**Overhead delta picker in its own packing cell**

**Who needs it, and why**
- Food packers who run their own lines and pay for their own repairs.
- Flat packs arrive at random. Today people turn them and lay them out for the next station. A delta robot over a flat belt, in a guarded cell, is to take this over.

**What it must do**
- Make 60 picks a minute: lift 25 mm, carry 300 mm, set down, return. The belt runs at up to 0.4 m/s.
- Handle packs up to 200 mm long, 40 mm tall and 0.7 kg. Carry them over other packs and turn them to any angle on the way.
- Reach 500 mm each way along the belt, and all packs in a stream 400 mm wide.
- Carry 3 kg at the tool flange, gripper included.
- Return to a position within 1 mm.

**What it must fit**
- Line height: belt surface 820 mm above the floor.
- Our customers' grippers: ISO 9409-1-31.5-4-M5.
- Three-phase 380 V, 2.6 kW of motors in all; plant air at 0.6 MPa.
- A bay 1.8 m along the line, 1.9 m deep and 2.4 m high, doors shut. The conveyor may pass through it, up to 3.0 m long.
- Under 600 kg complete.

**Surroundings and safety**
- Dry food hall, two shifts, wiped down daily but not hosed.
- Guarding to ISO 13857 and ISO 13855, including where packs enter and leave.

**Repair**
- The customer's fitter changes worn joints, batteries and circuit boards with hand tools, with the robot in place.
- Leads must not be easy to plug in wrongly.

**Business**
- 100 cells a year.
- A middle-priced product: cost matters, but a stopped line costs the customer more.

**Design reasoning**

**Reach and lift over the belt**

I start with the pick rate. At 3 g, lifting 25 mm takes 0.06 s and crossing 300 mm takes 0.20 s. There and back is 0.64 s. With 0.1 s each to grip and release, a cycle takes 0.84 s, or 71 picks a minute. So 3 g is my load case, with 3 kg on the flange.

Reach sets the rods. When the platform stands 500 mm to one side of an arm's plane, a 700 mm rod leans asin(500/700) = 46°. I want no more than 40° at the ball joints. An 860 mm rod leans 35.5°. With 380 mm arms and the shoulders 1,780 mm above the floor, the arms then work between 32° above and 76° below the horizontal, over a platform range of 660 to 860 mm below the shoulders. Soft limits at 35° up and 85° down leave some room.

The cup lips hang 194 mm below the lower balls. At the top of that range they are 960 − 660 − 194 = 106 mm above the belt. A 40 mm pack then passes 26 mm over another one.

**Turning the packs**

One way is a fixed motor with a telescopic shaft down to the platform. Between the raised platform at the centre and a pick 500 mm out, that shaft would change length by about 255 mm and tilt 33°, with sliding parts and two universal joints wearing above food. I put the motor on the platform instead. Motor, reducer and can cost 1.2 kg of moving mass, and there are two flexing cables.

A 100 W servo with a 10:1 reducer gives 3 N m, 9 at peak, and 1,800°/s: half a turn in 0.2 s, the time of the crossing. The reducer's own bearings carry the tool. With the load's centre 40 mm below the flange, 3 kg at 3 g pulls 88 N at 129 mm below the lower bearing, or 11.4 N m. I order bearings good for 14. An emergency stop at the shoulders' full torque can reach about 4 g, or 15 N m, which the supplier must confirm as an occasional load. A taller gripper must therefore be lighter.

**Shoulders**

Each shoulder has a 750 W servo of 2.4 N m and a 32:1 planetary reducer. At 92% efficiency that is 2.4 × 32 × 0.92 = 70 N m rated, about 200 at peak, and 3,000/32 rpm = 560°/s. I estimate a need of 26 N m at rest and 150 at 3 g. The reducer is rated at 130, so its supplier must confirm 150 as an acceleration load, and 200 for emergency stops. The reducer's output flange carries the arm directly, which saves a separate bearing housing.

The base is one A356 sand casting: an 8 mm floor, three drive housings and the cable ducts. A welded base would need many parts and would pull out of true. At 100 a year a pattern pays, and all three reducer seats are cut in one clamping. The 300 arms a year are cast too, as ribbed channels with a 7 mm web and 1.5° of draft.

The motor covers are ABS mouldings. They taper toward the nose, and their screw holes are drilled afterwards, so the mould needs no slides.

An arm that overruns meets a polyurethane block. Squeezed by 12 mm, with a force that rises to 7.3 kN, it takes about 44 J. A full-speed arm can bring more, by my estimate up to 145 J. The housing's face has no room for larger blocks, so each drive lowers its speed limit to 200°/s before a soft limit, and trips above it. That protection depends on the drive's settings. The controller therefore compares them at every start, and refuses to run if they differ. I estimate that an arm which trips there still brings up to 40 J. That is close to 44, so it must be measured on the blocks before release.

**Joints that a fitter can open**

Closed rod ends would have to be replaced whole. I use open joints: a hardened 16 mm stainless ball in an acetal cup, with springs pulling each pair of rods together. A spring stretched from 46 to 61.6 mm at 4.5 N/mm, with 35 N of initial tension, pulls 105 N. Spreading the rods 8 mm raises that to 141 N, which a fitter can manage. A pin through the hole behind the cup pushes a worn one out.

The rods are carbon tube, 16 × 13 mm. At 70 GPa such a tube buckles near 1.7 kN. Peak shoulder torque gives 200/0.38 = 526 N across the arm, shared by two rods. Even with the rods at 45° to the arm, each sees about 370 N. Whether the springs' 105 N then keep the cups on their balls is still to be calculated.

**A cell that the line passes through**

Bolted aluminium profile is quick to build, but its slots hold crumbs. I weld the frame from 304 tube, 100 × 100 × 3 mm for posts and rails, and 50 mm square for the beams in the roof.

The roof must stay free of beams above the arms. With its buffer fully squeezed, an arm stands 48° up and its elbow is 282 mm above the shoulders; the roof beams' undersides are at 270. So four beams run front to back, and a short bridge carries the rear mounting pad. Three dowels in radial slots centre the base, and six M12 studs hold it. Over the roof lie two polycarbonate panes, 19 mm above the rails on welded standoffs; the robot's leads pass under them.

The cabinet is 530 mm high. On the roof it would break the 2.4 m limit, and beside the frame it would break the bay. It goes under the belt.

The belt runs over two drums crowned by 0.5 mm, with folded sheet beds between them. The gearmotor turns at 540°/s, so the belt does 9.42 rad/s × 49 mm = 0.46 m/s. Its 20 N m pull about 400 N; the belt and its packs, about 5 kg a metre, drag less than 50. The tail drum moves out 35 mm to tension the belt. Welded sides are never exactly parallel, so the beds are 3 mm narrow and shimmed.

The four doors have polycarbonate panes. Toward the front the controller holds the tool within 400 mm of the robot's axis. The pane is 655 mm away and the gripper swings 93 mm, so 162 mm remain. At 1.6 m/s of hand speed, a 0.1 s stop needs 160. A pack that overhangs the gripper needs a closer limit, for which the belt leaves room. One 200 mm square swings 141 mm, so for such packs the controller brings the limit in to 320 mm: 655 − 320 − 141 = 194 mm, enough for a stop of 0.12 s.

**Leads, assembly and repair**

Motor leads run inside the base and down its hollow webs. The platform's two cables hang in a loop, then follow the rear arm and a rod. Near the edge of the zone the encoder lead bends tightly, and I expect it to be the first cable to fail; it plugs in at both ends. Its loop must be reshaped before release, until the bend keeps to the cable maker's limit. Cabinet sockets differ in coding or pole count. With 8 poles each, the leads of the stop button and the two stop stations could change places, so theirs have 4, 8 and 12.

The welded frame gets its cabinet, door frames and conveyor first, and the belt is spliced in place. The robot is built on a bench: drives, arms, covers, platform, then rods. It comes in through the front, below its pads, and rises onto its studs. The panes go on last. Two hatches in the base's lid, each with a 116 × 86 mm opening, give access to the brake board and the encoder battery between the roof beams, once the front roof pane is unscrewed.

**Against the brief**

The model below still lacks the side panels, the tunnels and the conveyor's full length, which the guarding needs. They hold up its release. The drives, safety relay and controller aren't drawn either; whether the cabinet holds and cools them is to be worked out.

- 60 picks a minute: 71 calculated; to be tested, above all at the edge of the zone.
- Belt speed: met, 0.46 m/s.
- Packs of 0.7 kg: I estimate 110 N of grip from four cups. With friction of 0.5, 0.8 kg at 3 g needs 0.8 × 9.81 × (1 + 3/0.5) = 55 N, half of that. To be tested on real film. A pack under 143 mm covers only two cups: 55 N, where 0.7 kg needs 48. Such packs need a gripper with closer cups.
- Height and turning: met, 26 mm over a standing pack, and ±180°.
- Reach: met, 500 mm each way along the belt, with arms and rods inside their limits at the stream's corners. The belt's front edge is 315 mm from the robot's axis, inside the 320 mm limit. On a conveyor 120 mm shorter, the belt encoder's hood would begin 495 mm downstream at the front edge, and leave no room there for a gripper turned across the belt. So it begins at 615 mm. The gripper swings to 500 + 93 = 593 mm, and a turning pack from the stream comes no further than 600 at the hood.
- 3 kg payload: the tool bearings carry it with the centre up to 40 mm below the flange; the shoulders' effective torque over a cycle must be worked out against their 70 N m, then tested.
- 1 mm repeatability: to be tested. Three arcminutes of backlash move an elbow 0.33 mm.
- Belt height, tool flange and supplies: met, with 820 mm, four M5 on 31.5 mm, 380 V and 0.6 MPa. The motors add up to 3 × 750 + 100 + 250 = 2,600 W.
- Bay: met, about 1.62 m along the line with its hoses and leads, 1.67 over the handles and 2.13 high. But the camera's hood, and later the tunnels, stand on the conveyor outside the bay, and the buyer must still agree to that. The conveyor is 2.8 m at full take-up, and becomes 3.0 m for its tunnels.
- Mass: estimated at 472 to 537 kg. The missing side panels, about 3 m² of 6 mm polycarbonate, add 22 kg, and tunnels and longer conveyor perhaps 17. That leaves as little as 24 kg under the limit; to be weighed with drives and controller.
- Wipe-down: mostly stainless or painted metal, and gasketed covers; sealing to be tested.
- Two shifts: wear of cups and cables to be tested.
- Guarding: missed by the cell alone. Both sides are open below the middle rails. The cell must bring its own fixed panels there, and a tunnel over the belt at each end. From a mouth more than 40 mm high, ISO 13857 asks 850 mm to the swinging pack. With the tool held within 500 mm each way, the mouths then lie 500 + 141 + 850 = 1,491 mm from the robot's axis. The belt ends at 1,020 mm downstream, so the conveyor must grow to its full 3.0 m and be centred under the robot. That moves the camera's hood and its leads. The downstream tunnel must take in the encoder's hood, and the leads that enter under the middle rails need ways through the panels. All this is still to be worked out. The roof is closed. An elbow swings to 700 − 540 × cos 30° = 232 mm from its 2.1 m edge, where the same standard asks 600 over an open top. With the roof panes on, only a slot of 19 mm is left along the rails. For a slot of up to 20 mm it asks 120 mm, and the elbow's joints stay about 180 mm from the panes' edges. The doors have switches but no locks, so safety there rests on the 0.1 s stop, which must be measured; if it proves slower, the doors need locks.
- Repair in place: met. A joint opens by hand against 141 N, and the 100 × 70 mm board and 82 mm battery pass their hatches.
- Plug coding: met. On the brake board, three brake leads with 2 poles each would fit each other's sockets. Marks won't do, so their plugs have 2, 5 and 6 poles, and the board's others of that make 3 and 4. A narrow plug may enter a wide socket, but then a wide plug is left over that fits nowhere.
- Cost: not costed; to be done for 100 a year before release.

design.py (build123d, millimetres) builds the pieces and their assembly, and ends with product, the parts list, where each made piece names the folder of its shop programs. Its other words: bodies: what moves as one, the first standing still; joins: how the copies of a body hold; joints: a tree, each at 0 in the pose drawn; stops: copies that meet at the end of a range; loops: pins that close a linkage; couples: gears, screws, belts and cables; springs: their two ends; cables: drawn only; order: each copy with the way it comes from, and how far; show: about six seconds of the product at work; yearly: how many are made in a year; spec: the ratings, loads, sizes and flows of such a product; drives: what moves each axis; tools: tool points with their payload; unit: two parts of one bought reducer or screw. Part 1 of 5:

FILE: design.py
"""Four-axis delta picker, hung in a stainless packing cell over a flat belt."""

import functools
import math

from build123d import *


# ---- Linkage. A limb's own frame has X outward along its arm, Y along its shoulder and Z up.
ROBOT_Y, SHOULDER_Z = -100, 1780
LIMB_ANGLES = (-30, 90, 210)
SHOULDER_R, ARM_L, ROD_L, WRIST_R, ROD_GAP = 160, 380, 860, 55, 100
ARM_RISE = 13                     # the arms stand this far above the horizontal
SWING_UP, SWING_DOWN = 35, 85     # soft limits, from the horizontal
OVERRUN = 3                       # from a soft limit to its buffer
ELBOW_R = SHOULDER_R + ARM_L * math.cos(math.radians(ARM_RISE))
ELBOW_Z = ARM_L * math.sin(math.radians(ARM_RISE))
WRIST_Z = ELBOW_Z - math.sqrt(ROD_L**2 - (ELBOW_R - WRIST_R) ** 2)

# ---- Metric coarse threads
PITCH = {3: 0.5, 4: 0.7, 5: 0.8, 6: 1.0, 8: 1.25, 10: 1.5, 12: 1.75, 16: 2.0}
TAP_DRILL = {3: 2.5, 4: 3.3, 5: 4.2, 6: 5.0, 8: 6.8, 10: 8.5, 12: 10.2, 16: 14.0}
CLEAR = {3: 3.4, 4: 4.5, 5: 5.5, 6: 6.6, 8: 9.0, 10: 11.0, 12: 13.5}
LEAD_IN, DOWEL_PRESS = 0.5, 0.03
EDGE_BREAK = 0.3   # on cut edges that a hand meets, where the piece is too large to tumble

# ---- Base: heights above the shoulders
DISH_Z, DISH_TOP, DISH_R, DISH_TOP_R, DISH_KNEE, DISH_EDGE = 160, 204, 242, 260, (249, 164), 14
FLOOR_Z, ROOM_R, ROOM_LUG_R, CAST_DRAFT, CAST_BLEND = 168, 236, 54, 2, 3
LUG_R, LUG_D, LUG_TOP, STUD_GAP = 228, 80, 255, 40
WINDOW_W, WINDOW_Z, WINDOW_TOP, WINDOW_R, WINDOW_CORNER = 82, 170, 200, 212, 8.5
STUD_HOLE_D, STUD_LEAD_IN, MOUNTING_STUD_L, MOUNTING_WASHER_T = 14.5, 1.5, 83, 2.5
LUG_DOWEL_D, LUG_DOWEL_X, LUG_SLOT_L, LUG_SLOT_DEPTH = 8, 20, 14, 10   # three dowels in three radial slots locate the robot
LUG_POCKET, LUG_POCKET_TOP = (44, 16), 238         # cored out of each lug
RIB_W, RIB_TOP, RIB_FROM = 7, 180, 30
LID_R, LID_T, LID_NOTCH_R, LID_SCREW_R = 253, 5, 43, 245
FOAM_T, SEAL_GAP, SPACER_D = 3, 2, 9                # closed-cell gaskets, drawn free and squeezed by a third; spacers take the screws' load
HATCH_OPENING, HATCH_BAND, HATCH_T, HATCH_CORNER = (116, 86), 16, 5, 10   # board and battery are changed through these while the robot hangs
LID_SCREW_ANGLES = [limb + step for limb in (0, 120, 240) for step in (20, 47, 73, 100)]
POST_D, POST_TOP = 14, 184
# What is in and on the dish lies square to the cell, between the roof beams, with only the front roof pane above it
BOARD_AT, BOARD_SIZE, BOARD_HOLES, BOARD_T, BOARD_CORNER = (20, -150), (100, 70), (90, 60), 1.6, 2
SUPPLY_PLUG, DRIVE_PLUG, BUTTON_PLUG, BRAKE_PLUGS = (15, -29), (27, -29), (-4, -29), [(28, 28), (0, 28), (-28, 28)]   # on the board
BATTERY_AT, BATTERY_HOLES, BUTTON_AT, EARTH_AT = (62, 5), 72, (-30, 35), (-160, 40)
TOOL_SOCKETS_AT = [(0, 0), (0, -30)]   # power and encoder of the tool servo
PLUGS_AT, PLUG_CUT, PLUG_HOLES = [(-120, -25), (-60, -25)], (86, 35), (103, 32)     # size 16B bulkhead housings
PLUG_SIZE, PLUG_SEAT_Z, PLUG_ENTRY, HARNESS_D, HARNESS_BEND_R = (93, 43), 28, (70, 0, 47), 15, 60

# ---- Shoulder. Its frame has X outward, Y up and Z from the motor toward the arm, whose middle plane is z = 0.
FACE_Z, WEB_Z, MOUTH_Z, SPIGOT_Z, COVER_END_Z = -30, -87, -155, -178, -322
HOUSING, COVER_TIP = (65, 88, -97), (54, 77, -82)   # half width, top, bottom
CAPSULE_FLAT, CAPSULE_R = 20, 44
WEB_FLARE, HOUSING_EDGE, HOUSING_WALL = 22, 8, 11
SEAT_Z, CAVITY_Z, CAVITY_R, SPIGOT_INSET, SPIGOT_NOTCH = -48, -50, 60.5, 4.5, 42
DUCT_W, DUCT_Z, DUCT_BACK_Z, DUCT_Y = 106, -40, -78, 66
LEDGE_R = ROOM_LUG_R + 7   # the floor runs on under each lug's wall and its fillet, over a corner of the duct
COVER_WALL, COVER_GAP, COVER_NOSE = 3.3, 3.7, 32
GATE_TAB, GATE_TAB_L = (6, 2), 2.5   # on top of the cover, under the dish: it keeps the gate's vestige off the rim that seals
COVER_SCREW_Z, COVER_SCREW_Y = -167, 27
# The cover clears the cast spigot by 1.2 all round. It hangs on four shoulder screws, which squeeze its gasket by 1.3
COVER_FOAM_T, COVER_PIN_D, COVER_HOLE_D, COVER_SCREW_L = 5, 5.5, 5.8, 10
NOSE_D, FLANGE_D, FLANGE_T, FLANGE_PCD = 90, 118, 8, 109   # 90 mm class flange-output planetary reducer
OUTPUT_D, OUTPUT_Z, OUTPUT_PCD, RATIO = 63, -18, 50, 32
SERVO_Z, SERVO_W, SERVO_L, SERVO_PCD, SERVO_PILOT_D, SERVO_SHAFT_D = -138, 80, 148, 90, 70, 19  # 80 mm servo flange
ZERO_R, ZERO_D = 52, 6
# A dog on the arm's back runs into polyurethane blocks that stand against lugs of the housing.
# Each takes 44 J in 12 mm, with 7.3 kN. With 3 kg, an arm whose drive trips on its overtravel ramp brings 40 J at most
STOP_R, DOG_W, DOG_FROM, DOG_TO, BACKING = 69, 35, 12, 25, (30, 10, 9)
BUFFER_L, BUFFER_H, BUFFER_SCREW_AT, BUFFER_SEAT_D, BUFFER_SEAT_Z = 36, 10, (0, 29), 10, 6

# ---- Upper arm, in the shoulder's frame with the elbow on X
ARM_T, ARM_DRAFT, ARM_EDGE, ARM_WEB = 36, 1.5, 3, 7
ARM_PARTING = ARM_T / 2 - ARM_WEB
ARM_POCKETS = [[(92, -17, 8), (243, 10, 8), (286, 46, 3), (92, 29, 8)],
               [(253, 12, 3), (322, 23, 40), (342, 15, 4), (342, 32, 4), (320, 45, 30), (296, 46, 5)]]   # a slanted rib stands between them
ARM_BACK = [(0, 27), (318, 55), (392, 9)]
ARM_BELLY = [(372, -13), (326, 19), (70, -27), (8, -40)]
BACK_R, BELLY_R, ROOT_R = 110, 60, 200
HUB_D, HUB_FRONT, HUB_BACK, HUB_RECESS_D, HUB_FLOOR = 84, 25, -28, 64, 5
EYE_D, EYE_W, HUB_BLEND, BOSS_BLEND, DOG_BLEND = 34, 48, 3, 2, 1.5
CLIP_AT, CLIP_BOSS_D, ROOT_HOLE_AT, TIP_HOLE_AT = (210, 22), 13, (74, 0), (353, 17)

# ---- Ball joints and rods
BALL_D, BALL_PLAY, BALL_NECK_D, BALL_REACH, COLLAR_D, COLLAR_T, COLLAR_FLATS, STUD_L = 16, 0.05, 7, 17, 13, 4, 11, 15
CROSSBAR_D, CROSSBAR_L, CROSS_THREAD_L = 22, ROD_GAP - 2 * BALL_REACH, 12
ROD_D, ROD_BORE, ROD_OFFSET = 16, 13, 4
HEAD_D, SOCKET_NECK_D, SOCKET_L, SOCKET_SPIGOT_L, SOCKET_FLAT_TO = 26, 13, 62, 28, 24
CUP_D, CUP_H, CUP_LIP = 19, 9.5, 1   # the lip clicks over the ball by hand
CUP_BEAD, CUP_RAMP, CUP_GROOVE_AT, CUP_GROOVE_W = 0.1, 0.6, 1.5, 2.5   # the bead is ramped both ways: it clicks into the socket, and out
PIVOT_AT, PIVOT_D, PIVOT_L, PIVOT_FLATS = 38, 4, 24, 13
BUSH_D, BUSH_L, BUSH_HEAD_D, BUSH_HEAD_T, BUSH_BORE = 8, 3.8, 10, 1.7, PIVOT_D - 0.05   # the head lies inside the yoke, so a bush cannot drop
YOKE_T, YOKE_W, YOKE_GAP, YOKE_REACH = 1.2, 12, 16.6, 18
SPRING_D, SPRING_WIRE, SPRING_FREE, SPRING_TENSION = 14.5, 2, 46, 35   # 16 coils work, at 4.5 N/mm: 105 N as fitted
PLUG_THREAD, SPRING_PLUG_L = 12, 7                  # its pitch is the wire's diameter
SPRING_L = ROD_GAP - 2 * (YOKE_REACH + YOKE_T)

# ---- Platform and tool: heights above the lower balls
PLATFORM_T, PLATFORM_D, BAR_W, SPOKE_W, PLATFORM_FILLET = 18, 70, 18, 28, 5.5
RING_D, RING_BORE, RING_H, CAN_SCREW_Z = 62, 55, 12, 17
CAN_D, CAN_TOP, CAN_ROOF = 70, 112, 3
TOOL_PLUG_ANGLE, TOOL_PLUG_R, TOOL_PLUG_D, TOOL_PLUG_L, GROMMET_D = 120, 22, 15, 35, 19   # the can passes over the servo's sockets, and the plugs go in through its wall
TOOL_PLUGS_Z = (56, 80)   # power, encoder: over the rear spring tie and under the sweep of the rear rods
TOOL_LOOP_R, TOOL_LOOP_SAG = 225, 45   # their leads hang behind the can in a loop, with slack for the rods' whole swing
GEAR_D, GEAR_END_Z, GEAR_FLANGE_D, GEAR_FLANGE_T, GEAR_PCD, TOOL_RATIO = 40, -47, 54, 4, 47, 10
# The reducer's own two bearings alone carry the flange: 3 kg at 3 g tilts them with 11.4 N m of the 14 that they are rated for
GEAR_BEARINGS_Z, GEAR_BEARING_D, GEAR_JOURNAL_D, GEAR_BEARING_W = (-45, -30), 32, 15, 9
TOOL_SHAFT_D, TOOL_SHAFT_END, TOOL_KEY_W, TOOL_KEYWAY_R, END_THREAD_L = 13, -72, 5, 8.8, 10   # DIN 6885 key and M4 end thread
STEM_BORE, END_WASHER_D, END_WASHER_T = 19, 18, 3
TOOL_SERVO_Z, TOOL_SERVO_W, TOOL_SERVO_L, TOOL_SERVO_PCD = 33, 40, 72, 46  # 40 mm servo flange
STEM_D, STEM_TOP, TOOL_Z, SET_SCREW_Z, SET_SCREW_L = 24, -50, -130, -61, 5
TOOL_D, TOOL_T, TOOL_PCD, TOOL_RECESS_D, TOOL_DOWEL_D = 40, 9, 31.5, 20, 5  # ISO 9409-1-31.5-4-M5
GRIPPER_L, GRIPPER_W, GRIPPER_T, CUPS_X, CUP_SLOT = 186, 40, 6, (-75, -36, 36, 75), 5
HOLDER_D, HOLDER_H, HOLDER_STUD_L, SUCKER_D, SUCKER_H = 26, 30, 16, 32, 28

# ---- Frame
CELL_W, CELL_D, CELL_TOP, FOOT_H, TUBE, TUBE_WALL, TUBE_R = 1400, 1500, 2100, 100, 100, 3, 6
OPEN_W, OPEN_D, MID_Z = CELL_W - 2 * TUBE, CELL_D - 2 * TUBE, (CELL_TOP + FOOT_H) / 2
POST_X, POST_Y, MID_RAIL_Z = (CELL_W - TUBE) / 2, (CELL_D - TUBE) / 2, 1230
POST_L, BEAM, BEAM_R, CAP_T, FOOT_PLATE_T = CELL_TOP - FOOT_H, 50, 4, 3, 10
PAD_D, PAD_T = 76, CELL_TOP - BEAM - SHOULDER_Z - LUG_TOP
PAD_THREAD_L, PAD_DOWEL_L = 12, 11
ROOF_BEAM_L, ROOF_BEAM_X = (OPEN_D - BEAM) / 2, LUG_R * math.cos(math.radians(LIMB_ANGLES[0]))
ROOF_BRIDGE_L = 2 * ROOF_BEAM_X - BEAM   # it carries the rear pad between the two rear beams, and leaves the roof free of beams over the rear arm
MANIFOLD_AT, MANIFOLD_SIZE, MANIFOLD_HOLES = (-405, BEAM / 2, 1990), (240, 56, 100), 260
AIR_UNIT_Y, AIR_UNIT_Z, AIR_UNIT_HOLES = -690, 260, 66
MANIFOLD_PLATE, MANIFOLD_PORTS = (290, 160, 3), (-60, -30, 0, 30)

# ---- Doors and guards. A door's frame has its origin on the hinge at half height, X along it and -Y outside.
HINGE_X, HINGE_Y, DOOR_OPEN = 582, 725, (86, 88, 0, 0)
BAR_D, BAR_WALL, HINGE_BAR_L, STILE_L, STILE_X, DOOR_RAIL_Z = 25, 2.5, 1706, 1570, 505, 760
PIN_D, PIN_L, DOOR_BUSH_D, DOOR_BUSH_L, DOOR_BUSH_T = 16, 28, 20.2, 24, 2
PIN_PLAY, PIVOT_SHIMS, PIVOT_THREAD_L, PIVOT_HOLE_D, PIVOT_WAY_IN_D = 0.2, (2.5, 2), 24, 15, 25   # a pivot is bolted from inside its rail, and shifts 1.5 each way
# 150 N on an open door's handle tilts each pivot with 53 N m: its M12 screw stays shut to 95, and the doubler in the rail bears 40 MPa
DOUBLER_L, DOUBLER_W, DOUBLER_T, DOUBLER_SETBACK = 60, TUBE - 2 * TUBE_R, 8, 3
STILE_CAP_T, BRACKET_L, BRACKET_T, BRACKET_SCREW_X = 2, 70, 15, 57
PANE_FROM, PANE_TO, PANE_H, PANE_T, PANE_Y, PANE_CORNER = 32, 574, 1830, 6, -30, 25
STANDOFF_D, STANDOFF_THREAD_L, PANE_HOLE_D = 12, 10, 8
STANDOFFS = [(x, side * DOOR_RAIL_Z) for side in (1, -1) for x in (70, 425)] + [(STILE_X, side * 660) for side in (1, -1)] + [(BRACKET_SCREW_X, 0)]
HANDLE_D, HANDLE_L, HANDLE_POSTS, HANDLE_REACH = 32, 600, 540, 60
CATCH_X, CATCH_HOLES, CATCH_HOLE_Y, STRIKE_Z, STRIKE_HOLES = 49, 48, -10, 891, 22
GUARD_X, GUARD_L, GUARD_H, GUARD_CLIPS_Y = 684, 1280, 700, (-560, 0, 560)   # below the middle rails the line passes through; its guards must close these openings, between the posts
CLIP_T, CLIP_W, CLIP_FOOT, CLIP_H, CLIP_HOLE_Z = 3, 30, 32, 42, 28
GUARD_Z = (MID_RAIL_Z + CELL_TOP - TUBE / 2) / 2
GUARD_HOLE_Z = (CELL_TOP - TUBE - MID_RAIL_Z - TUBE / 2) / 2 - CLIP_HOLE_Z
# Two panes close the roof, front and rear. The slot under their edges stays below 20, and the leads pass through it
ROOF_GAP, ROOF_PANE_W, ROOF_PANE_FROM, ROOF_PANE_TO, ROOF_PANE_CORNER = 19, 1380, 1, 680, 6
ROOF_STANDOFFS = [(side * x, y) for y in (14, 340, 620) for x in (ROOF_BEAM_X, 670) for side in (1, -1)]
STOP_BOX_X, STOP_BOX_Y, STOP_BOX_HOLES = 650, 440, 140
# Outside the guard, on weld studs: a station with stop, reset and start at each front corner, and the main switch beside the left one
STATION_SIZE, STATION_HOLES, LEFT_STATION_AT, RIGHT_STATION_Y = (40, 130, 20), 148, (-676, 1330), -558
ISOLATOR_Y, ISOLATOR_SIZE, ISOLATOR_HOLES, ISOLATOR_GLANDS_X, ISOLATOR_GLAND_L = -580, (80, 96, 60), 100, (-18, 18), 26
EAR_T, WELD_STUD_L = 4, 12

# ---- Conveyor
BELT_Y, BELT_Z, BELT_W, BELT_T, HEAD_X, TAIL_X = -170, 820, 490, 2, 970, -1620
DRUM_D, DRUM_BORE, DRUM_L, DISC_T, DRUM_SHAFT_D = 96, 88, 494, 8, 25
CROWN, CROWN_FLAT, DISC_SEAT_D, DISC_SEAT_L = 0.5, 200, 89, 10   # each drum falls away to its ends, which keeps the belt in the middle
DRUM_Z, BED_X = BELT_Z - BELT_T - DRUM_D / 2, (HEAD_X + TAIL_X) / 2
SIDE_H, SIDE_W, SIDE_GAP, SIDE_L = 100, 25, 500, HEAD_X - TAIL_X - 150
SIDE_Y = (SIDE_GAP + SIDE_W) / 2
SIDE_BUSH_D = 12
BED_T, BED_FLANGE, BED_JOINT_X, BED_BOLT_Z = 2, 42, -340, 790
BED_SEATS_X, BED_BOLT_PAIR = (-1280, BED_JOINT_X, 645), (-15, 15)
BED_SHIM, BED_SHIM_T, BED_SLOT, BED_GAP = (50, 24), 1.5, 3, 1   # the beds are 3 narrower than the welded sides; slotted shims, picked to suit, fill the gaps
BED_W, BED_BOLTS_X = SIDE_GAP - 2 * BED_SHIM_T, [x + dx for x in BED_SEATS_X for dx in BED_BOLT_PAIR]
PLATE_T, PLATE_H, PLATE_TO, PLATE_EDGE, PLATE_BOLTS_X, PLATE_BOLT_Z, PLATE_SLOT = 6, 116, 70, 15, (-130, -95), 25, 4
TAKE_UP, SLACKEN = 35, 15   # the tail drum moves out by 1.3% of the belt, and in for the splicing press
PLATE_FROM = PLATE_BOLTS_X[0] - PLATE_EDGE
JACK_X, JACK_Z, JACK_GAP, JACK_SCREW_L = PLATE_FROM - TAKE_UP + 6, 14, 28, 80   # a screw at each take-up plate pushes with 700 N, and squares the drum
JACK_T, JACK_TOP, JACK_LUG_W, JACK_PAD_W = 8, 10, 60, 28
SHIELD_FROM, SHIELD_TO, SHIELD_H, SHIELD_W, SHIELD_T = -120, 66, 107, 25, 3   # it laps over the side, and leaves 5 beside the belt
# The guard lies 3.5 under the straight return strand, and ends square before the drum's axis, so that it makes no wedge with the belt
NIP_GUARD_FROM, NIP_GUARD_TO, NIP_GUARD_W, NIP_GUARD_T, NIP_SCREWS_X, NIP_SLOT = -160, -2, 546, 3, (-54, -16), 4
ROLLERS_X, ROLLER_D, ROLLER_L, SPINDLE_L, ROLLER_LUG = (0, -1075), 30, 500, 518, (64, 22, 5)
SPINDLE_FLOAT, ROLLER_PIN_D, ROLLER_PIN_L, ROLLER_HOLE_D = 4, 8, 12, 8.4   # a spindle is screwed to its front lug, and floats on a shoulder screw in the rear one
PLATE_Y = SIDE_GAP / 2 + SIDE_W + PLATE_T
UNIT_HOLES, GEARBOX_PCD, GEARBOX_W = 99, 85, 92     # UCFL205 flange units, size 050 worm gearbox
TAIL_SHAFT_L, HEAD_SHAFT_FRONT = 2 * (PLATE_Y + 36), PLATE_Y + GEARBOX_W
KEY_W, KEY_L, KEY_DEPTH, KEY_AT = 8, 56, 4, PLATE_Y + GEARBOX_W / 2   # DIN 6885 key
LEG_PLATE_L, LEG_PLATE_T = 70, 6
LEG_L = DRUM_Z - SIDE_H / 2 - LEG_PLATE_T - FOOT_H - TUBE

# ---- Belt encoder and its hood, clear of a gripper that turns 500 downstream; the wheel is 200 round
WHEEL_X, WHEEL_Y, WHEEL_D, ENCODER_ARM, ENCODER_HOLES = 685, -400, 63.7, 80, 40
HOOD_X, HOOD_L, HOOD_H, HOOD_DEPTH, HOOD_T, HOOD_FOOT, HOOD_HOLES, HOOD_GAP = 710, 190, 80, 65, 2, 24, 218, 6

# ---- Camera hood; heights above the belt. Camera, lamps and trigger sensor stand at VIEW_X.
BOOTH_X, BOOTH_L, BOOTH_H, BOOTH_T, BOOTH_FOOT, BOOTH_MOUTH, BOOTH_SCREWS = -1070, 520, 895, 1.2, 24, 100, (-248, 0, 248)
VIEW_X, LAMP_Z, LAMP_SCREWS = -1170, 123, [(x, 0) for x in (-115, 0, 115)]
CAMERA_HOLES, CAMERA_PLUGS, CAMERA_PLUG_L = (44, 30), [(-30, 11, 25), (-30, -11, 25)], 40   # M12 for supply and trigger, X-coded M12 for Ethernet
# The trigger sensor slides in slots on the outside of the rear wall, and looks through a window at a reflector on the front wall
SENSOR_Z, SENSOR_RANGE, SENSOR_SIZE, SENSOR_CHIN, SENSOR_HOLES, SENSOR_HOLE_RISE = 5, (4, 20), (22, 32, 12), 3, 14, 24
SENSOR_WINDOW_W, SENSOR_NOTCH, REFLECTOR_SIZE, REFLECTOR_T, REFLECTOR_Z = 6, (26, 4), (40, 30), 1, 17.5

# ---- Cabinet
BOX_W, BOX_D, BOX_H, BOX_T, BOX_FRONT_Y, BOX_Z = 1168, 450, 530, 1.5, -585, FOOT_H + BEAM
RIM_W, RIM_DEPTH, RIM_R, PANEL_GAP, PANEL_T = 15, 30, 3, 3, 2
PANEL_SIZE = (BOX_W - 2 * (RIM_W + PANEL_GAP), BOX_H - 2 * (RIM_W + PANEL_GAP))
BOX_OPENING, PANEL_DEPTH, PANEL_FOAM_T, PANEL_RELIEF, PANEL_SEAM = (1102, 464), 25, 8, 4.5, 0.2   # the panel's flanges sink 3 into the gasket
PULL_AT, PULL_CUT, PULL_CORNER, LOCK_Z, LOCK_D, KEEPER_X, KEEPER_L = (360, 176), (106, 44), 3, 200, 19, 460, 100
KEEPER_H, KEEPER_LAP, KEEPER_LIP, KEEPER_FLARE = 20, 6, 10, 30
BEARERS_Y = (-540, -180)
# In the back, with Y downward
ENTRY_Y, SOCKET_HOLE_D, STOP_HOLE_D, GLAND_HOLE_D, VENT_CUT = 190, 12.3, 16.3, 25.3, 92
SOCKETS_X = {"Camera socket": -480, "Sensor socket": -440, "Manifold socket": -400, "Door socket": -360, "Data socket": -320, "Encoder socket": 400, "Motor socket": 480}
STOP_SOCKETS_X = {"Stop button socket": 440, "Left station socket": -270, "Right station socket": 525}
BOX_SOCKETS, STOP_SOCKETS, BOX_GLANDS = ([(x, ENTRY_Y) for x in row] for row in (SOCKETS_X.values(), STOP_SOCKETS_X.values(), (-140, -80, 300)))
BOX_EARTHS, VENTS = [(380, 110), (480, 110)], [(-470, 40), (0, -LOCK_Z)]
DRIVE_PLATE, DRIVE_PLATE_HOLES, STRIP_Y, STRIP_HOLES = (640, 260, 3), (610, 230), -90, 560


# ======== Helpers ========

def polar(r, angle):
    return r * math.cos(math.radians(angle)), r * math.sin(math.radians(angle))


def ring_of(pcd, count, start=0):
    return [polar(pcd / 2, start + 360 * k / count) for k in range(count)]


def corners(size, centre=(0, 0)):
    return [(centre[0] + sx * size[0] / 2, centre[1] + sy * size[1] / 2) for sx, sy in ((1, 1), (-1, 1), (-1, -1), (1, -1))]


def squared(*points):
    """Points that are given square to the cell, in the base's frame."""
    return [tuple((SQUARE * Pos(*point)).position)[:2] for point in points]


def level(z):
    return Plane.XY.offset(z)


def half_section(points):
    """The face that is revolved about Z, from (radius, z) points."""
    with BuildSketch(Plane.XZ) as sketch:
        with BuildLine():
            Polyline(*points, close=True)
        make_face()
    return sketch.sketch


def rounded_polygon(points):
    """A face through (x, y) or (x, y, corner radius) points."""
    with BuildSketch() as sketch:
        with BuildLine():
            Polyline(*[p[:2] for p in points], close=True)
        make_face()
        for p in points:
            if len(p) > 2:
                fillet(sketch.vertices().sort_by_distance((p[0], p[1], 0))[0], p[2])
    return sketch.sketch


def drafted(outline, start, end, angle, edge=0):
    """A prism from one height to another, which narrows toward its end; the edge there may be rounded."""
    with BuildPart() as prism:
        extrude(outline, amount=abs(end - start), dir=(0, 0, 1), taper=angle)
        if edge:
            fillet(prism.edges().group_by(Axis.Z)[-1], edge)
        if end < start:
            mirror(about=Plane.XY, mode=Mode.REPLACE)
    return Pos(0, 0, start) * prism.part


def barrel(d, z0, z1, at=((0, 0),), mode=Mode.ADD):
    """Round features along Z, between two heights."""
    with Locations(*[(x, y, (z0 + z1) / 2) for x, y in at]):
        Cylinder(d / 2, abs(z1 - z0), mode=mode)


def bore(d, z0, z1, at=((0, 0),)):
    barrel(d, z0, z1, at, Mode.SUBTRACT)


def drill(d, depth, at, along, lead_in=0.0):
    """A blind hole from a point, along a direction."""
    with Locations(Plane(origin=at, z_dir=along)):
        Cylinder(d / 2, depth, align=(Align.CENTER, Align.CENTER, Align.MIN), mode=Mode.SUBTRACT)
        if lead_in:
            Cone(d / 2 + lead_in, d / 2, lead_in, align=(Align.CENTER, Align.CENTER, Align.MIN), mode=Mode.SUBTRACT)


def tap(size, depth, at, along):
    """A blind tapped hole, drilled two pitches deeper than its thread."""
    drill(size, depth, at, along)
    drill(TAP_DRILL[size], depth + 2 * PITCH[size], at, along)


UP, DOWN = (0, 0, 1), (0, 0, -1)
SHOULDER = Location(Plane(origin=(SHOULDER_R, 0, 0), x_dir=(1, 0, 0), z_dir=(0, -1, 0)))
THIRDS, SQUARE, QUARTER_TURN = (0, 120, 240), Rot(0, 0, -LIMB_ANGLES[0]), Rot(0, 0, 90)


# ======== Base ========

BOARD_POSTS = squared(*corners(BOARD_HOLES, BOARD_AT))
BATTERY_POSTS = squared(*[(BATTERY_AT[0] + side * BATTERY_HOLES / 2, BATTERY_AT[1]) for side in (1, -1)])
EARTH_POST, *FLOOR_HOLES = squared(EARTH_AT, BUTTON_AT, *TOOL_SOCKETS_AT)
LUGS = ring_of(2 * LUG_R, 3)
LUG_STUDS = [tuple((Rot(0, 0, a) * Pos(LUG_R, side * STUD_GAP / 2)).position)[:2] for a in THIRDS for side in (1, -1)]
LID_SCREWS = [polar(LID_SCREW_R, a) for a in LID_SCREW_ANGLES]
PLUGS = [SQUARE * Pos(*centre) * QUARTER_TURN for centre in PLUGS_AT]
PLUG_SCREWS = [p for centre in PLUGS_AT for p in squared(*corners(PLUG_HOLES[::-1], centre))]
FLANGE_SCREWS = ring_of(FLANGE_PCD, 8, 22.5)
BUFFERS = [Rot(0, 0, SWING_UP + OVERRUN) * Pos(STOP_R, DOG_TO, FACE_Z), Rot(0, 0, -SWING_DOWN - OVERRUN) * Pos(STOP_R, DOG_FROM, FACE_Z) * Rot(0, 0, 180)]
BUFFER_SCREWS = [tuple((buffer * Pos(*BUFFER_SCREW_AT)).position)[:2] for buffer in BUFFERS]
COVER_TAPER = math.degrees(math.atan((HOUSING[0] - COVER_TIP[0]) / (MOUTH_Z - COVER_END_Z)))
COVER_SCREW_X = HOUSING[0] - (MOUTH_Z - COVER_SCREW_Z) * math.tan(math.radians(COVER_TAPER))
COVER_SCREWS = [Pos(side * COVER_SCREW_X, y, COVER_SCREW_Z) * Rot(0, side * (90 + COVER_TAPER), 0) for side in (1, -1) for y in (COVER_SCREW_Y, -COVER_SCREW_Y)]
WINDOW = Plane(origin=(WINDOW_R, 0, (WINDOW_Z + WINDOW_TOP) / 2), x_dir=(0, 1, 0), z_dir=(1, 0, 0))
SEAT_D, SEAT_LEAD_IN, ZERO_DEPTH, LID_THREAD_L, POST_THREAD_L = FLANGE_D + 1, 1, 8, 12, 9
BUFFER_THREAD_L, SPACER_HOLE_D, LUG_SLOT_W = 12, SPACER_D + 0.4, LUG_DOWEL_D + 0.03
POSTS = [*BOARD_POSTS, *BATTERY_POSTS, EARTH_POST]
HATCHES = [SQUARE * Pos(*BOARD_AT), SQUARE * Pos(*BATTERY_AT)]
HATCH_SIZE = [size + 2 * HATCH_BAND for size in HATCH_OPENING]
HATCH_SCREWS = corners([size + HATCH_BAND for size in HATCH_OPENING])
HATCH_TAPS = [tuple((hatch * Pos(x, y)).position)[:2] for hatch in HATCHES for x, y in HATCH_SCREWS]


def capsule(z, inset=0.0):
    """Section of a drive housing and, tapering behind the mouth, of its cover."""
    share = max(0, (z - MOUTH_Z) / (COVER_END_Z - MOUTH_Z))
    half, top, bottom = (a + (b - a) * share for a, b in zip(HOUSING, COVER_TIP))
    half, top, bottom, radius = half - inset, top - inset, bottom + inset, CAPSULE_R - inset
    flat = CAPSULE_FLAT - inset * math.tan(math.pi / 8)
    side = [(flat, bottom), (half, bottom + half - flat), (half, top - half + flat), (flat, top)]
    return level(z) * rounded_polygon([(x, y, radius) for x, y in side] + [(-x, y, radius) for x, y in side[::-1]])


@functools.cache
def housing_barrel():
    """One drive housing, with the web that it hangs by, the lugs behind its buffers, and the spigot that its cover slides over."""
    with BuildPart() as housing:
        extrude(capsule(FACE_Z), amount=FACE_Z - MOUTH_Z, dir=DOWN)
        with Locations((0, 0, FACE_Z)):
            Box(2 * HOUSING[0], FLOOR_Z, FACE_Z - WEB_Z, align=(Align.CENTER, Align.MIN, Align.MAX))
        front = [e for e in housing.edges().group_by(Axis.Z)[-1] if e.center().Y < FLOOR_Z - 1]
        fillet(front, HOUSING_EDGE)
        with BuildSketch(*[Plane(buffer) for buffer in BUFFERS]):
            with Locations((0, BUFFER_L + BACKING[1] / 2)):
                RectangleRounded(*BACKING[:2], 2)
        extrude(amount=BACKING[2], both=True)
        loft([capsule(MOUTH_Z, SPIGOT_INSET), capsule(SPIGOT_Z, SPIGOT_INSET)], ruled=True)
        with Locations((0, 0, (MOUTH_Z + SPIGOT_Z) / 2)):
            Box(3 * HOUSING[0], SPIGOT_NOTCH, MOUTH_Z - SPIGOT_Z, mode=Mode.SUBTRACT)
    return housing.part


@functools.cache
def housing_room():
    """The cored room for reducer and servo, and the cable duct up the web."""
    with BuildPart() as room:
        extrude(capsule(CAVITY_Z, HOUSING_WALL + 1), amount=CAVITY_Z - SPIGOT_Z, dir=DOWN)
        barrel(2 * CAVITY_R, SPIGOT_Z, CAVITY_Z)
        for y, front in ((0, CAVITY_Z - 2), (DUCT_Y, DUCT_Z)):
            with BuildSketch(Plane.XZ.offset(-y)):
                with Locations((0, (front + DUCT_BACK_Z) / 2)):
                    RectangleRounded(DUCT_W - (2 if y == 0 else 0), front - DUCT_BACK_Z, 6)
            extrude(amount=y - FLOOR_Z)
        drill(2 * LEDGE_R, FLOOR_Z - DISH_Z, (LUG_R - SHOULDER_R, DISH_Z, 0), (0, 1, 0))
    return room.part


def dish_opening(inset=0.0):
    """The dish's open top, which passes inside the three lugs."""
    with BuildSketch() as outline:
        Circle(ROOM_R - inset)
        with Locations(*LUGS):
            Circle(ROOM_LUG_R + inset, mode=Mode.SUBTRACT)
        fillet(outline.vertices(), 12)
    return outline.sketch


@functools.cache
def base_blank(stock=0.0):
    """The base's outside and its open dish, with stock on lid seat, lugs and posts."""
    top = DISH_TOP + stock
    with BuildPart() as base:
        barrel(3 * DISH_R, DISH_Z, top)
        add([Rot(0, 0, angle) * SHOULDER * housing_barrel() for angle in THIRDS])
        fillet([e for e in base.edges().filter_by_position(Axis.Z, DISH_Z, DISH_Z) if e.length < DISH_R], WEB_FLARE)
        rim = [(DISH_R, DISH_Z - WEB_FLARE), (2 * DISH_R, DISH_Z - WEB_FLARE), (2 * DISH_R, DISH_TOP + 5), (DISH_TOP_R - 0.3, DISH_TOP + 5),
               (DISH_TOP_R + stock / 10, DISH_TOP), (*DISH_KNEE, DISH_EDGE), (DISH_R, DISH_Z - 1)]
        revolve(Plane.XZ * rounded_polygon(rim), Axis.Z, mode=Mode.SUBTRACT)
        for height in (LUG_TOP + stock, WINDOW_TOP):
            with BuildSketch(level(DISH_TOP)):
                with Locations(*LUGS):
                    Circle(LUG_D / 2)
            extrude(amount=height - DISH_TOP, taper=CAST_DRAFT)
        add(drafted(dish_opening(), DISH_TOP + 3, FLOOR_Z, CAST_DRAFT, 4), mode=Mode.SUBTRACT)
        with BuildSketch(level(FLOOR_Z)):
            with PolarLocations((RIB_FROM + LUG_R - ROOM_LUG_R + 10) / 2, 3):
                SlotOverall(LUG_R - ROOM_LUG_R + 10 - RIB_FROM, RIB_W)
        extrude(amount=RIB_TOP - FLOOR_Z, taper=CAST_DRAFT)
        with BuildSketch(level(FLOOR_Z)):
            with Locations(*POSTS):
                Circle(POST_D / 2)
        extrude(amount=POST_TOP + stock - FLOOR_Z, taper=CAST_DRAFT)
        fillet([e for e in base.edges().filter_by_position(Axis.Z, FLOOR_Z, FLOOR_Z) if e.is_closed and abs(e.length - math.pi * POST_D) < 0.1], CAST_BLEND)
    return base.part


def lug_room():
    """The cored window under a lug, whose roof has no draft and takes the nuts' washers, and the pocket above it."""
    with BuildPart() as room:
        with BuildSketch(WINDOW):
            RectangleRounded(WINDOW_W, WINDOW_TOP - WINDOW_Z, WINDOW_CORNER)
        extrude(amount=LUG_D)
        with BuildSketch(level(WINDOW_TOP - 4)):
            with Locations((WINDOW_R + 3 + LUG_POCKET[0] / 2, 0)):
                SlotOverall(*LUG_POCKET)
        extrude(amount=LUG_POCKET_TOP - WINDOW_TOP + 4, taper=CAST_DRAFT)
    return room.part


@functools.cache
def shoulder_cuts():
    """What is machined out of one housing, in the shoulder's frame. The reducer's holes are tapped through from the face, and plugged flush there."""
    with BuildPart() as cuts:
        revolve(half_section([(0, FACE_Z), (NOSE_D / 2, FACE_Z), (NOSE_D / 2, SEAT_Z + SEAT_LEAD_IN), (NOSE_D / 2 + SEAT_LEAD_IN, SEAT_Z),
                              (SEAT_D / 2, SEAT_Z), (SEAT_D / 2, CAVITY_Z), (0, CAVITY_Z)]), Axis.Z)
        barrel(ZERO_D, FACE_Z - ZERO_DEPTH, FACE_Z, [(ZERO_R, 0)])
        barrel(5, SEAT_Z, FACE_Z, FLANGE_SCREWS)
        barrel(5, FACE_Z - BUFFER_THREAD_L, FACE_Z, BUFFER_SCREWS)
        barrel(TAP_DRILL[5], FACE_Z - BUFFER_THREAD_L - 2 * PITCH[5], FACE_Z, BUFFER_SCREWS)
        with Locations(*COVER_SCREWS):
            barrel(4, -16, -2)
    return cuts.part


def make_base():
    thirds = [Rot(0, 0, angle) for angle in THIRDS]
    with BuildPart() as base:
        add(base_blank())
        add([third * SHOULDER * housing_room() for third in thirds], mode=Mode.SUBTRACT)
        add([third * SHOULDER * shoulder_cuts() for third in thirds], mode=Mode.SUBTRACT)
        add([third * lug_room() for third in thirds], mode=Mode.SUBTRACT)
        for x, y in LUG_STUDS:
            drill(STUD_HOLE_D, LUG_TOP - WINDOW_TOP + 1, (x, y, LUG_TOP), DOWN, STUD_LEAD_IN)
        with BuildSketch(level(LUG_TOP)):
            with PolarLocations(LUG_R + LUG_DOWEL_X, 3):
                SlotOverall(LUG_SLOT_L, LUG_SLOT_W)
        extrude(amount=-LUG_SLOT_DEPTH, mode=Mode.SUBTRACT)
        for size, depth, top, at in ((5, LID_THREAD_L, DISH_TOP, LID_SCREWS), (3, POST_THREAD_L, POST_TOP, BOARD_POSTS + BATTERY_POSTS), (5, POST_THREAD_L, POST_TOP, [EARTH_POST])):
            bore(size, top - depth, top, at)
            bore(TAP_DRILL[size], top - depth - 2 * PITCH[size], top, at)
        bore(12, DISH_Z, FLOOR_Z, FLOOR_HOLES)   # M12 x 1.5 for tool sockets and button
    return base.part


def lid_outline():
    with BuildSketch() as outline:
        Circle(LID_R)
        with Locations(*LUGS):
            Circle(LID_NOTCH_R, mode=Mode.SUBTRACT)
        fillet(outline.vertices(), 4)
        with Locations(*LID_SCREWS):
            Circle(CLEAR[5] / 2, mode=Mode.SUBTRACT)
    return outline.sketch


def make_lid():
    with BuildPart() as lid:
        extrude(lid_outline(), amount=LID_T)
        chamfer(lid.faces().sort_by(Axis.Z)[-1].outer_wire().edges(), EDGE_BREAK)
        with BuildSketch():
            with Locations(*PLUGS):
                RectangleRounded(*PLUG_CUT, 2)
            with Locations(*HATCHES):
                RectangleRounded(*HATCH_OPENING, HATCH_CORNER)
        extrude(amount=LID_T, mode=Mode.SUBTRACT)
        bore(4, 0, LID_T, PLUG_SCREWS)
        bore(5, 0, LID_T, HATCH_TAPS)
    return lid.part


def make_lid_gasket():
    with BuildPart() as gasket:
        extrude(lid_outline(), amount=FOAM_T)
        extrude(dish_opening(), amount=FOAM_T, mode=Mode.SUBTRACT)
        bore(SPACER_HOLE_D, 0, FOAM_T, LID_SCREWS)
    return gasket.part


def make_gasket_spacer():
    with BuildPart() as spacer:
        barrel(SPACER_D, 0, SEAL_GAP)
        bore(CLEAR[5], 0, SEAL_GAP)
    return spacer.part


def make_hatch():
    """Clear, so that the board's lamp can be seen."""
    with BuildPart() as hatch:
        with BuildSketch():
            RectangleRounded(*HATCH_SIZE, HATCH_BAND / 2)
        extrude(amount=HATCH_T)
        bore(CLEAR[5], 0, HATCH_T, HATCH_SCREWS)
    return hatch.part


def make_hatch_gasket():
    with BuildPart() as gasket:
        with BuildSketch():
            RectangleRounded(*HATCH_SIZE, HATCH_BAND / 2)
            RectangleRounded(*HATCH_OPENING, HATCH_CORNER, mode=Mode.SUBTRACT)
        extrude(amount=FOAM_T)
        bore(SPACER_HOLE_D, 0, FOAM_T, HATCH_SCREWS)
    return gasket.part


def cover_forms():
    """The cover's outside and its hollow; both taper toward the nose."""
    with BuildPart() as hollow:
        loft([capsule(MOUTH_Z, COVER_WALL), capsule(COVER_END_Z + COVER_WALL, COVER_WALL)], ruled=True)
        fillet(hollow.edges().group_by(Axis.Z)[0], COVER_NOSE - COVER_WALL)
    with BuildPart() as skin:
        loft([capsule(MOUTH_Z - COVER_GAP), capsule(COVER_END_Z)], ruled=True)
        fillet(skin.edges().group_by(Axis.Z)[0], COVER_NOSE)
        block(GATE_TAB, MOUTH_Z - COVER_GAP - GATE_TAB_L, MOUTH_Z - COVER_GAP, (0, HOUSING[1]))
    return skin.part, hollow.part


def make_motor_cover():
    skin, hollow = cover_forms()
    with BuildPart() as cover:
        add(skin)
        add(hollow, mode=Mode.SUBTRACT)
        with Locations(*COVER_SCREWS):
            drill(COVER_HOLE_D, 2 * COVER_WALL, (0, 0, 1), DOWN)
    return cover.part


def make_cover_gasket():
    with BuildPart() as gasket:
        extrude(level(-MOUTH_Z) * capsule(MOUTH_Z), amount=COVER_FOAM_T, dir=UP)
        extrude(level(-MOUTH_Z) * capsule(MOUTH_Z, SPIGOT_INSET), amount=COVER_FOAM_T, dir=UP, mode=Mode.SUBTRACT)
    return gasket.part


def make_buffer():
    """The dog strikes it at y = 0."""
    with BuildPart() as buffer:
        Box(DOG_W, BUFFER_L, BUFFER_H, align=(Align.CENTER, Align.MIN, Align.MIN))
        bore(CLEAR[5], 0, BUFFER_H, [BUFFER_SCREW_AT])
        bore(BUFFER_SEAT_D, BUFFER_SEAT_Z, BUFFER_H, [BUFFER_SCREW_AT])
    return buffer.part


def make_brake_board():
    with BuildPart() as board:
        with BuildSketch():
            RectangleRounded(*BOARD_SIZE, BOARD_CORNER)
        extrude(amount=BOARD_T)
        bore(3.2, 0, BOARD_T, corners(BOARD_HOLES))
    return board.part


# ======== Upper arm ========

HUB_SCREWS, HUB_DOWEL = ring_of(OUTPUT_PCD, 6), polar(OUTPUT_PCD / 2, 30)
HUB_DOWEL_D, HUB_DOWEL_DEPTH, EYE_SPOT_D, EYE_SPOT_X = 6, 10, 10, ARM_L + EYE_D / 2 - 2
HUB_DOWEL_OUT, HUB_DOWEL_PLAY = 7, 0.03   # the dowel is pressed into the bare arm, and slips into the reducer's flange once the pilot has entered


def arm_outline():
    back, belly = ARM_BACK, ARM_BELLY
    return rounded_polygon([back[0], (*back[1], BACK_R), back[2], belly[0], (*belly[1], BELLY_R), (*belly[2], ROOT_R), belly[3]][::-1])


def arm_boss(d, at, *ends):
    """A round boss, drafted from the parting to each of its ends."""
    with BuildPart() as boss:
        for end in ends:
            with BuildSketch(level(ARM_PARTING)):
                with Locations(at):
                    Circle(d / 2)
            extrude(amount=end - ARM_PARTING, taper=ARM_DRAFT)
    return boss.part


@functools.cache
def arm_blank(stock=0.0):
    """The casting: a ribbed channel between hub and eye, drafted both ways from the floor of the channel."""
    with BuildPart() as arm:
        for side in (1, -1):
            extrude(level(ARM_PARTING) * arm_outline(), amount=ARM_T / 2 - side * ARM_PARTING, dir=(0, 0, side), taper=ARM_DRAFT)
        fillet(arm.edges().group_by(Axis.Z)[0] + arm.edges().group_by(Axis.Z)[-1], ARM_EDGE)
        add([drafted(rounded_polygon(pocket), -ARM_T / 2, ARM_PARTING, ARM_DRAFT, 2) for pocket in ARM_POCKETS], mode=Mode.SUBTRACT)
        add(arm_boss(HUB_D, (0, 0), HUB_FRONT + stock, HUB_BACK - stock))
        fillet(arm.edges(Select.NEW), HUB_BLEND)
        add(arm_boss(EYE_D, (ARM_L, 0), EYE_W / 2 + stock, -EYE_W / 2 - stock))
        fillet(arm.edges(Select.NEW), BOSS_BLEND)
        add(arm_boss(CLIP_BOSS_D, CLIP_AT, 0))
        fillet(arm.edges(Select.LAST).sort_by(Axis.Z)[-1], BOSS_BLEND)
        with BuildSketch(level(-ARM_T / 2)):
            with Locations((STOP_R, (DOG_FROM + DOG_TO) / 2)):
                RectangleRounded(DOG_W, DOG_TO - DOG_FROM, 2)
        extrude(amount=HUB_BACK - stock + ARM_T / 2, taper=ARM_DRAFT)
        fillet(arm.edges(Select.LAST).group_by(Axis.Z)[-1], DOG_BLEND)
    return arm.part


def make_upper_arm():
    with BuildPart() as arm:
        add(arm_blank())
        drill(HUB_RECESS_D, HUB_FRONT - HUB_FLOOR, (0, 0, HUB_FRONT), DOWN)
        drill(OUTPUT_D, OUTPUT_Z - HUB_BACK, (0, 0, HUB_BACK), UP, LEAD_IN)
        bore(CLEAR[6], HUB_BACK, HUB_FRONT, HUB_SCREWS)
        drill(HUB_DOWEL_D - DOWEL_PRESS, HUB_DOWEL_DEPTH, (*HUB_DOWEL, OUTPUT_Z), UP)
        bore(ZERO_D, HUB_BACK, HUB_FRONT, [(ZERO_R, 0), ROOT_HOLE_AT, CLIP_AT, TIP_HOLE_AT])
        drill(CROSSBAR_D, EYE_W, (ARM_L, 0, -EYE_W / 2), UP, LEAD_IN)
        drill(CLEAR[5], EYE_D / 2, (ARM_L + EYE_D / 2, 0, 0), (-1, 0, 0))
        drill(EYE_SPOT_D, 3, (EYE_SPOT_X, 0, 0), (1, 0, 0))
    return arm.part


CROSSBAR_END = [(CROSSBAR_D / 2 - 0.01, EYE_W / 2 + 2), (COLLAR_D / 2 + 1, CROSSBAR_L / 2)]


def make_crossbar():
    with BuildPart() as bar:
        half = CROSSBAR_END + [(0, CROSSBAR_L / 2)]
        revolve(half_section([(r, -z) for r, z in half[::-1]] + half), Axis.Z)
        for side in (1, -1):
            tap(8, STUD_THREAD_L, (0, 0, side * CROSSBAR_L / 2), (0, 0, -side))
        tap(5, CROSS_THREAD_L, (CROSSBAR_D / 2, 0, 0), (-1, 0, 0))
    return bar.part


# ======== Ball joints, rods and spring ties ========

BALL_R = (BALL_D - BALL_PLAY) / 2
STUD_RELIEF_D, STUD_RELIEF_L, RELIEF_FILLET, NECK_FILLET, BALL_TOP = 6.2, 2.5, 0.75, 1.5, 7
STUD_TIP, STUD_THREAD_L = -BALL_REACH - STUD_L, STUD_L + 2
STUD_SHANK = [(3.2, STUD_TIP), (4, STUD_TIP + 0.8), (4, -BALL_REACH - STUD_RELIEF_L)]

def make_ball_stud():
    """Origin in the ball; the M8 shank points to -Z."""
    collar_top = COLLAR_T - BALL_REACH
    with BuildPart() as stud:
        Sphere(BALL_R)
        barrel(BALL_NECK_D, collar_top, 0)
        barrel(COLLAR_D, -BALL_REACH, collar_top)
        fillet([e for e in stud.edges().filter_by(GeomType.CIRCLE) if abs(e.radius - BALL_NECK_D / 2) < 0.01], NECK_FILLET)
        barrel(STUD_RELIEF_D, -BALL_REACH - STUD_RELIEF_L, -BALL_REACH)
        revolve(half_section([(0, STUD_TIP), *STUD_SHANK, (0, -BALL_REACH - STUD_RELIEF_L)]), Axis.Z)
        fillet([e for e in stud.edges().filter_by(GeomType.CIRCLE) if abs(e.radius - STUD_RELIEF_D / 2) < 0.01], RELIEF_FILLET)
        with Locations(*[(0, side * (COLLAR_FLATS / 2 + 2), -BALL_REACH + COLLAR_T / 2) for side in (1, -1)]):
            Box(COLLAR_D, 4, COLLAR_T, mode=Mode.SUBTRACT)
        split(bisect_by=level(BALL_TOP), keep=Keep.BOTTOM)
    return stud.part


SPIGOT_R = ROD_BORE / 2 - 0.1   # 0.1 bond line in the 16 x 13 tube
SOCKET_SHANK = [(SOCKET_NECK_D / 2, 20), (ROD_D / 2, 28), (ROD_D / 2, SOCKET_L), (SPIGOT_R, SOCKET_L),
                (SPIGOT_R, SOCKET_L + SOCKET_SPIGOT_L - 1), (SPIGOT_R - 0.5, SOCKET_L + SOCKET_SPIGOT_L)]
SOCKET_BORE_D, SOCKET_BORE_L, FLAT_TOOL_R, FLAT_L, EJECT_D, CUP_LEAD_IN = 9, 38, 3, 12, 6, 0.4
CUP_GROOVE_D = CUP_D + 2 * CUP_BEAD + 0.1


def make_socket():
    """Origin in the head, the tube on +Z; the cup opens to -X with its rim through the ball's centre."""
    end = SOCKET_L + SOCKET_SPIGOT_L
    with BuildPart() as socket:
        Sphere(HEAD_D / 2)
        revolve(half_section([(0, 0), (SOCKET_NECK_D / 2, 0), *SOCKET_SHANK, (0, end)]), Axis.Z)
        fillet([e for e in socket.edges().filter_by(GeomType.CIRCLE) if abs(e.radius - SOCKET_NECK_D / 2) < 0.01 and e.center().Z < 15], NECK_FILLET)
        with Locations((-ROD_OFFSET, 0, SOCKET_FLAT_TO)):
            Box(HEAD_D, 2 * HEAD_D, 2 * HEAD_D, align=(Align.MAX, Align.CENTER, Align.MAX), mode=Mode.SUBTRACT)
        drill(CUP_D, CUP_H, (-ROD_OFFSET, 0, 0), (1, 0, 0), CUP_LEAD_IN)
        drill(CUP_GROOVE_D, CUP_GROOVE_W, (CUP_GROOVE_AT - ROD_OFFSET, 0, 0), (1, 0, 0))
        drill(EJECT_D, HEAD_D, (0, 0, 0), (1, 0, 0))   # a pin through here pushes a worn cup out
        with BuildSketch(Plane.YZ):
            with Locations(*[(side * (PIVOT_FLATS / 2 + FLAT_TOOL_R), PIVOT_AT) for side in (1, -1)]):
                SlotCenterToCenter(FLAT_L, 2 * FLAT_TOOL_R, rotation=90)
        extrude(amount=ROD_D, both=True, mode=Mode.SUBTRACT)
        drill(PIVOT_D, ROD_D, (-ROD_OFFSET, -ROD_D / 2, PIVOT_AT), (0, 1, 0))
        drill(SOCKET_BORE_D, SOCKET_BORE_L, (0, 0, end), DOWN)
    return socket.part


CUP_R, BEAD_Z = CUP_D / 2 - 0.01, -CUP_GROOVE_AT
CUP_PROFILE = [(0, -CUP_H), (CUP_R - 0.5, -CUP_H), (CUP_R, -CUP_H + 1), (CUP_R, BEAD_Z - 3 * CUP_RAMP), (CUP_R + CUP_BEAD, BEAD_Z - 2 * CUP_RAMP), (CUP_R + CUP_BEAD, BEAD_Z - CUP_RAMP),
               (CUP_R, BEAD_Z), (CUP_R, CUP_LIP), (0, CUP_LIP)]
GREASE_D = 7


def make_wear_cup():
    """Origin in the ball; it opens to +Z."""
    with BuildPart() as cup:
        revolve(half_section(CUP_PROFILE), Axis.Z)
        Sphere(BALL_D / 2, mode=Mode.SUBTRACT)
        bore(GREASE_D, -BALL_D / 2, 0)   # grease pocket
    return cup.part


def make_pivot_bush():
    with BuildPart() as bush:
        barrel(BUSH_HEAD_D, 0, BUSH_HEAD_T)
        barrel(BUSH_D, BUSH_HEAD_T, BUSH_L + BUSH_HEAD_T)
        bore(BUSH_BORE, 0, BUSH_L + BUSH_HEAD_T)
    return bush.part


YOKE_HOLE_D = BUSH_D + 0.25


def make_yoke():
    """Origin on its pivot, which lies along Y; the bridge is on -Z."""
    outer_y, low = YOKE_GAP / 2 + YOKE_T, -YOKE_REACH - YOKE_T
    with BuildPart() as yoke:
        outside = [(outer_y, YOKE_W / 2), (-outer_y, YOKE_W / 2), (-outer_y, low, 2 * YOKE_T), (outer_y, low, 2 * YOKE_T)]
        inside = [(YOKE_GAP / 2, YOKE_W), (-YOKE_GAP / 2, YOKE_W), (-YOKE_GAP / 2, -YOKE_REACH, YOKE_T), (YOKE_GAP / 2, -YOKE_REACH, YOKE_T)]
        extrude(Plane.YZ * rounded_polygon(outside), amount=YOKE_W / 2, both=True)
        extrude(Plane.YZ * rounded_polygon(inside), amount=YOKE_W, both=True, mode=Mode.SUBTRACT)
        with BuildSketch(Plane.XZ):
            Circle(YOKE_W / 2)
            Rectangle(YOKE_W, -low, align=(Align.CENTER, Align.MAX))
            Circle(YOKE_HOLE_D / 2, mode=Mode.SUBTRACT)
        extrude(amount=YOKE_GAP, both=True, mode=Mode.INTERSECT)
        bore(CLEAR[4], low, -YOKE_REACH)
    return yoke.part


SPRING_PLUG = [(PLUG_THREAD / 2, 0), (PLUG_THREAD / 2, SPRING_PLUG_L - 1), (PLUG_THREAD / 2 - 1, SPRING_PLUG_L)]


def make_spring_plug():
    """It stands on a yoke's bridge; the spring's end coils screw into its thread."""
    with BuildPart() as plug:
        revolve(half_section([(0, 0), *SPRING_PLUG, (0, SPRING_PLUG_L)]), Axis.Z)
        bore(4, 0, SPRING_PLUG_L)
    return plug.part


# ======== Platform and gripper ========

GEAR_SCREWS, TOOL_SERVO_SCREWS = ring_of(GEAR_PCD, 4, TOOL_PLUG_ANGLE), ring_of(TOOL_SERVO_PCD, 4, 45)
TOOL_SCREWS, TOOL_DOWEL = ring_of(TOOL_PCD, 4, 45), (TOOL_PCD / 2, 0)
CAN_SCREW_ANGLES, CAN_EDGE, CAN_FLAT, CAN_SPOT_D = (60, 180, 300), 3, 2, 23
RING_SEAT_D, GEAR_THREAD_L = RING_D - 0.1, 8


def platform_outline():
    with BuildSketch() as outline:
        Circle(PLATFORM_D / 2)
        with PolarLocations(WRIST_R / 2, 3):
            Rectangle(WRIST_R, SPOKE_W)
        with PolarLocations(WRIST_R, 3):
            RectangleRounded(BAR_W, CROSSBAR_L, 2)
        fillet([v for v in outline.vertices() if math.hypot(v.X, v.Y) < WRIST_R - 5], PLATFORM_FILLET)
    return outline.sketch


def make_platform():
    top = PLATFORM_T / 2
    with BuildPart() as platform:
        extrude(platform_outline(), amount=top, both=True)
        barrel(RING_SEAT_D, top, top + RING_H)
        bore(RING_BORE, top, top + RING_H)
        drill(GEAR_D, PLATFORM_T, (0, 0, top), DOWN, LEAD_IN)
        for x, y in GEAR_SCREWS:
            tap(3, GEAR_THREAD_L, (x, y, top), DOWN)
        with PolarLocations(WRIST_R, 3):
            for side in (1, -1):
                tap(8, STUD_THREAD_L, (0, side * CROSSBAR_L / 2, 0), (0, -side, 0))
        for angle in CAN_SCREW_ANGLES:
            drill(3, 5, (*polar(RING_BORE / 2 - 1, angle), CAN_SCREW_Z), (*polar(1, angle), 0))
    return platform.part


def make_motor_can():
    foot = PLATFORM_T / 2
    with BuildPart() as can:
        barrel(CAN_D, foot, CAN_TOP)
        fillet(can.edges().sort_by(Axis.Z)[-1], CAN_EDGE)
        drill(RING_D, CAN_TOP - CAN_ROOF - foot, (0, 0, foot), UP, LEAD_IN)
        for angle in CAN_SCREW_ANGLES:
            drill(CLEAR[3], 6, (*polar(RING_D / 2 - 1, angle), CAN_SCREW_Z), (*polar(1, angle), 0))
        way = (*polar(1, TOOL_PLUG_ANGLE), 0)   # spot faces and holes for the plugs' grommets
        for z in TOOL_PLUGS_Z:
            drill(CAN_SPOT_D, 5, (*polar(CAN_D / 2 - CAN_FLAT, TOOL_PLUG_ANGLE), z), way)
            drill(GROMMET_D, CAN_D / 2, (0, 0, z), way)
    return can.part


FLANGE_PROFILE = [(STEM_D / 2 - 0.5, STEM_TOP), (STEM_D / 2, STEM_TOP - 0.5), (STEM_D / 2, TOOL_Z + TOOL_T),
                  (TOOL_D / 2 - 0.5, TOOL_Z + TOOL_T), (TOOL_D / 2, TOOL_Z + TOOL_T - 0.5), (TOOL_D / 2, TOOL_Z)]
TOOL_RECESS_H, HUB_END_Z = 4, TOOL_SHAFT_END - 0.5


def make_tool_flange():
    """The end washer clamps its hub against the collar of the reducer's shaft. The key turns it, and a set screw takes up the play."""
    with BuildPart() as flange:
        revolve(half_section([(0, STEM_TOP), *FLANGE_PROFILE, (0, TOOL_Z)]), Axis.Z)
        drill(TOOL_SHAFT_D, STEM_TOP - HUB_END_Z, (0, 0, STEM_TOP), DOWN, LEAD_IN)
        bore(STEM_BORE, TOOL_Z, HUB_END_Z)
        with Locations((0, 0, HUB_END_Z)):
            Box(TOOL_KEYWAY_R, TOOL_KEY_W, STEM_TOP - HUB_END_Z, align=(Align.MIN, Align.CENTER, Align.MIN), mode=Mode.SUBTRACT)
        drill(TOOL_RECESS_D, TOOL_RECESS_H, (0, 0, TOOL_Z), UP, LEAD_IN)
        bore(5, TOOL_Z, TOOL_Z + TOOL_T, TOOL_SCREWS)
        bore(TOOL_DOWEL_D, TOOL_Z, TOOL_Z + TOOL_T, [TOOL_DOWEL])
        drill(4, STEM_D / 2, (0, 0, SET_SCREW_Z), (-1, 0, 0))
    return flange.part


def make_end_washer():
    with BuildPart() as washer:
        barrel(END_WASHER_D, 0, END_WASHER_T)
        bore(CLEAR[4], 0, END_WASHER_T)
    return washer.part


GRIPPER_NECK, GRIPPER_SPIGOT_D, GRIPPER_SPIGOT_H, CUP_SLOT_W, GRIPPER_DOWEL_D = 28, TOOL_RECESS_D - 0.03, 3, 10.5, TOOL_DOWEL_D - DOWEL_PRESS
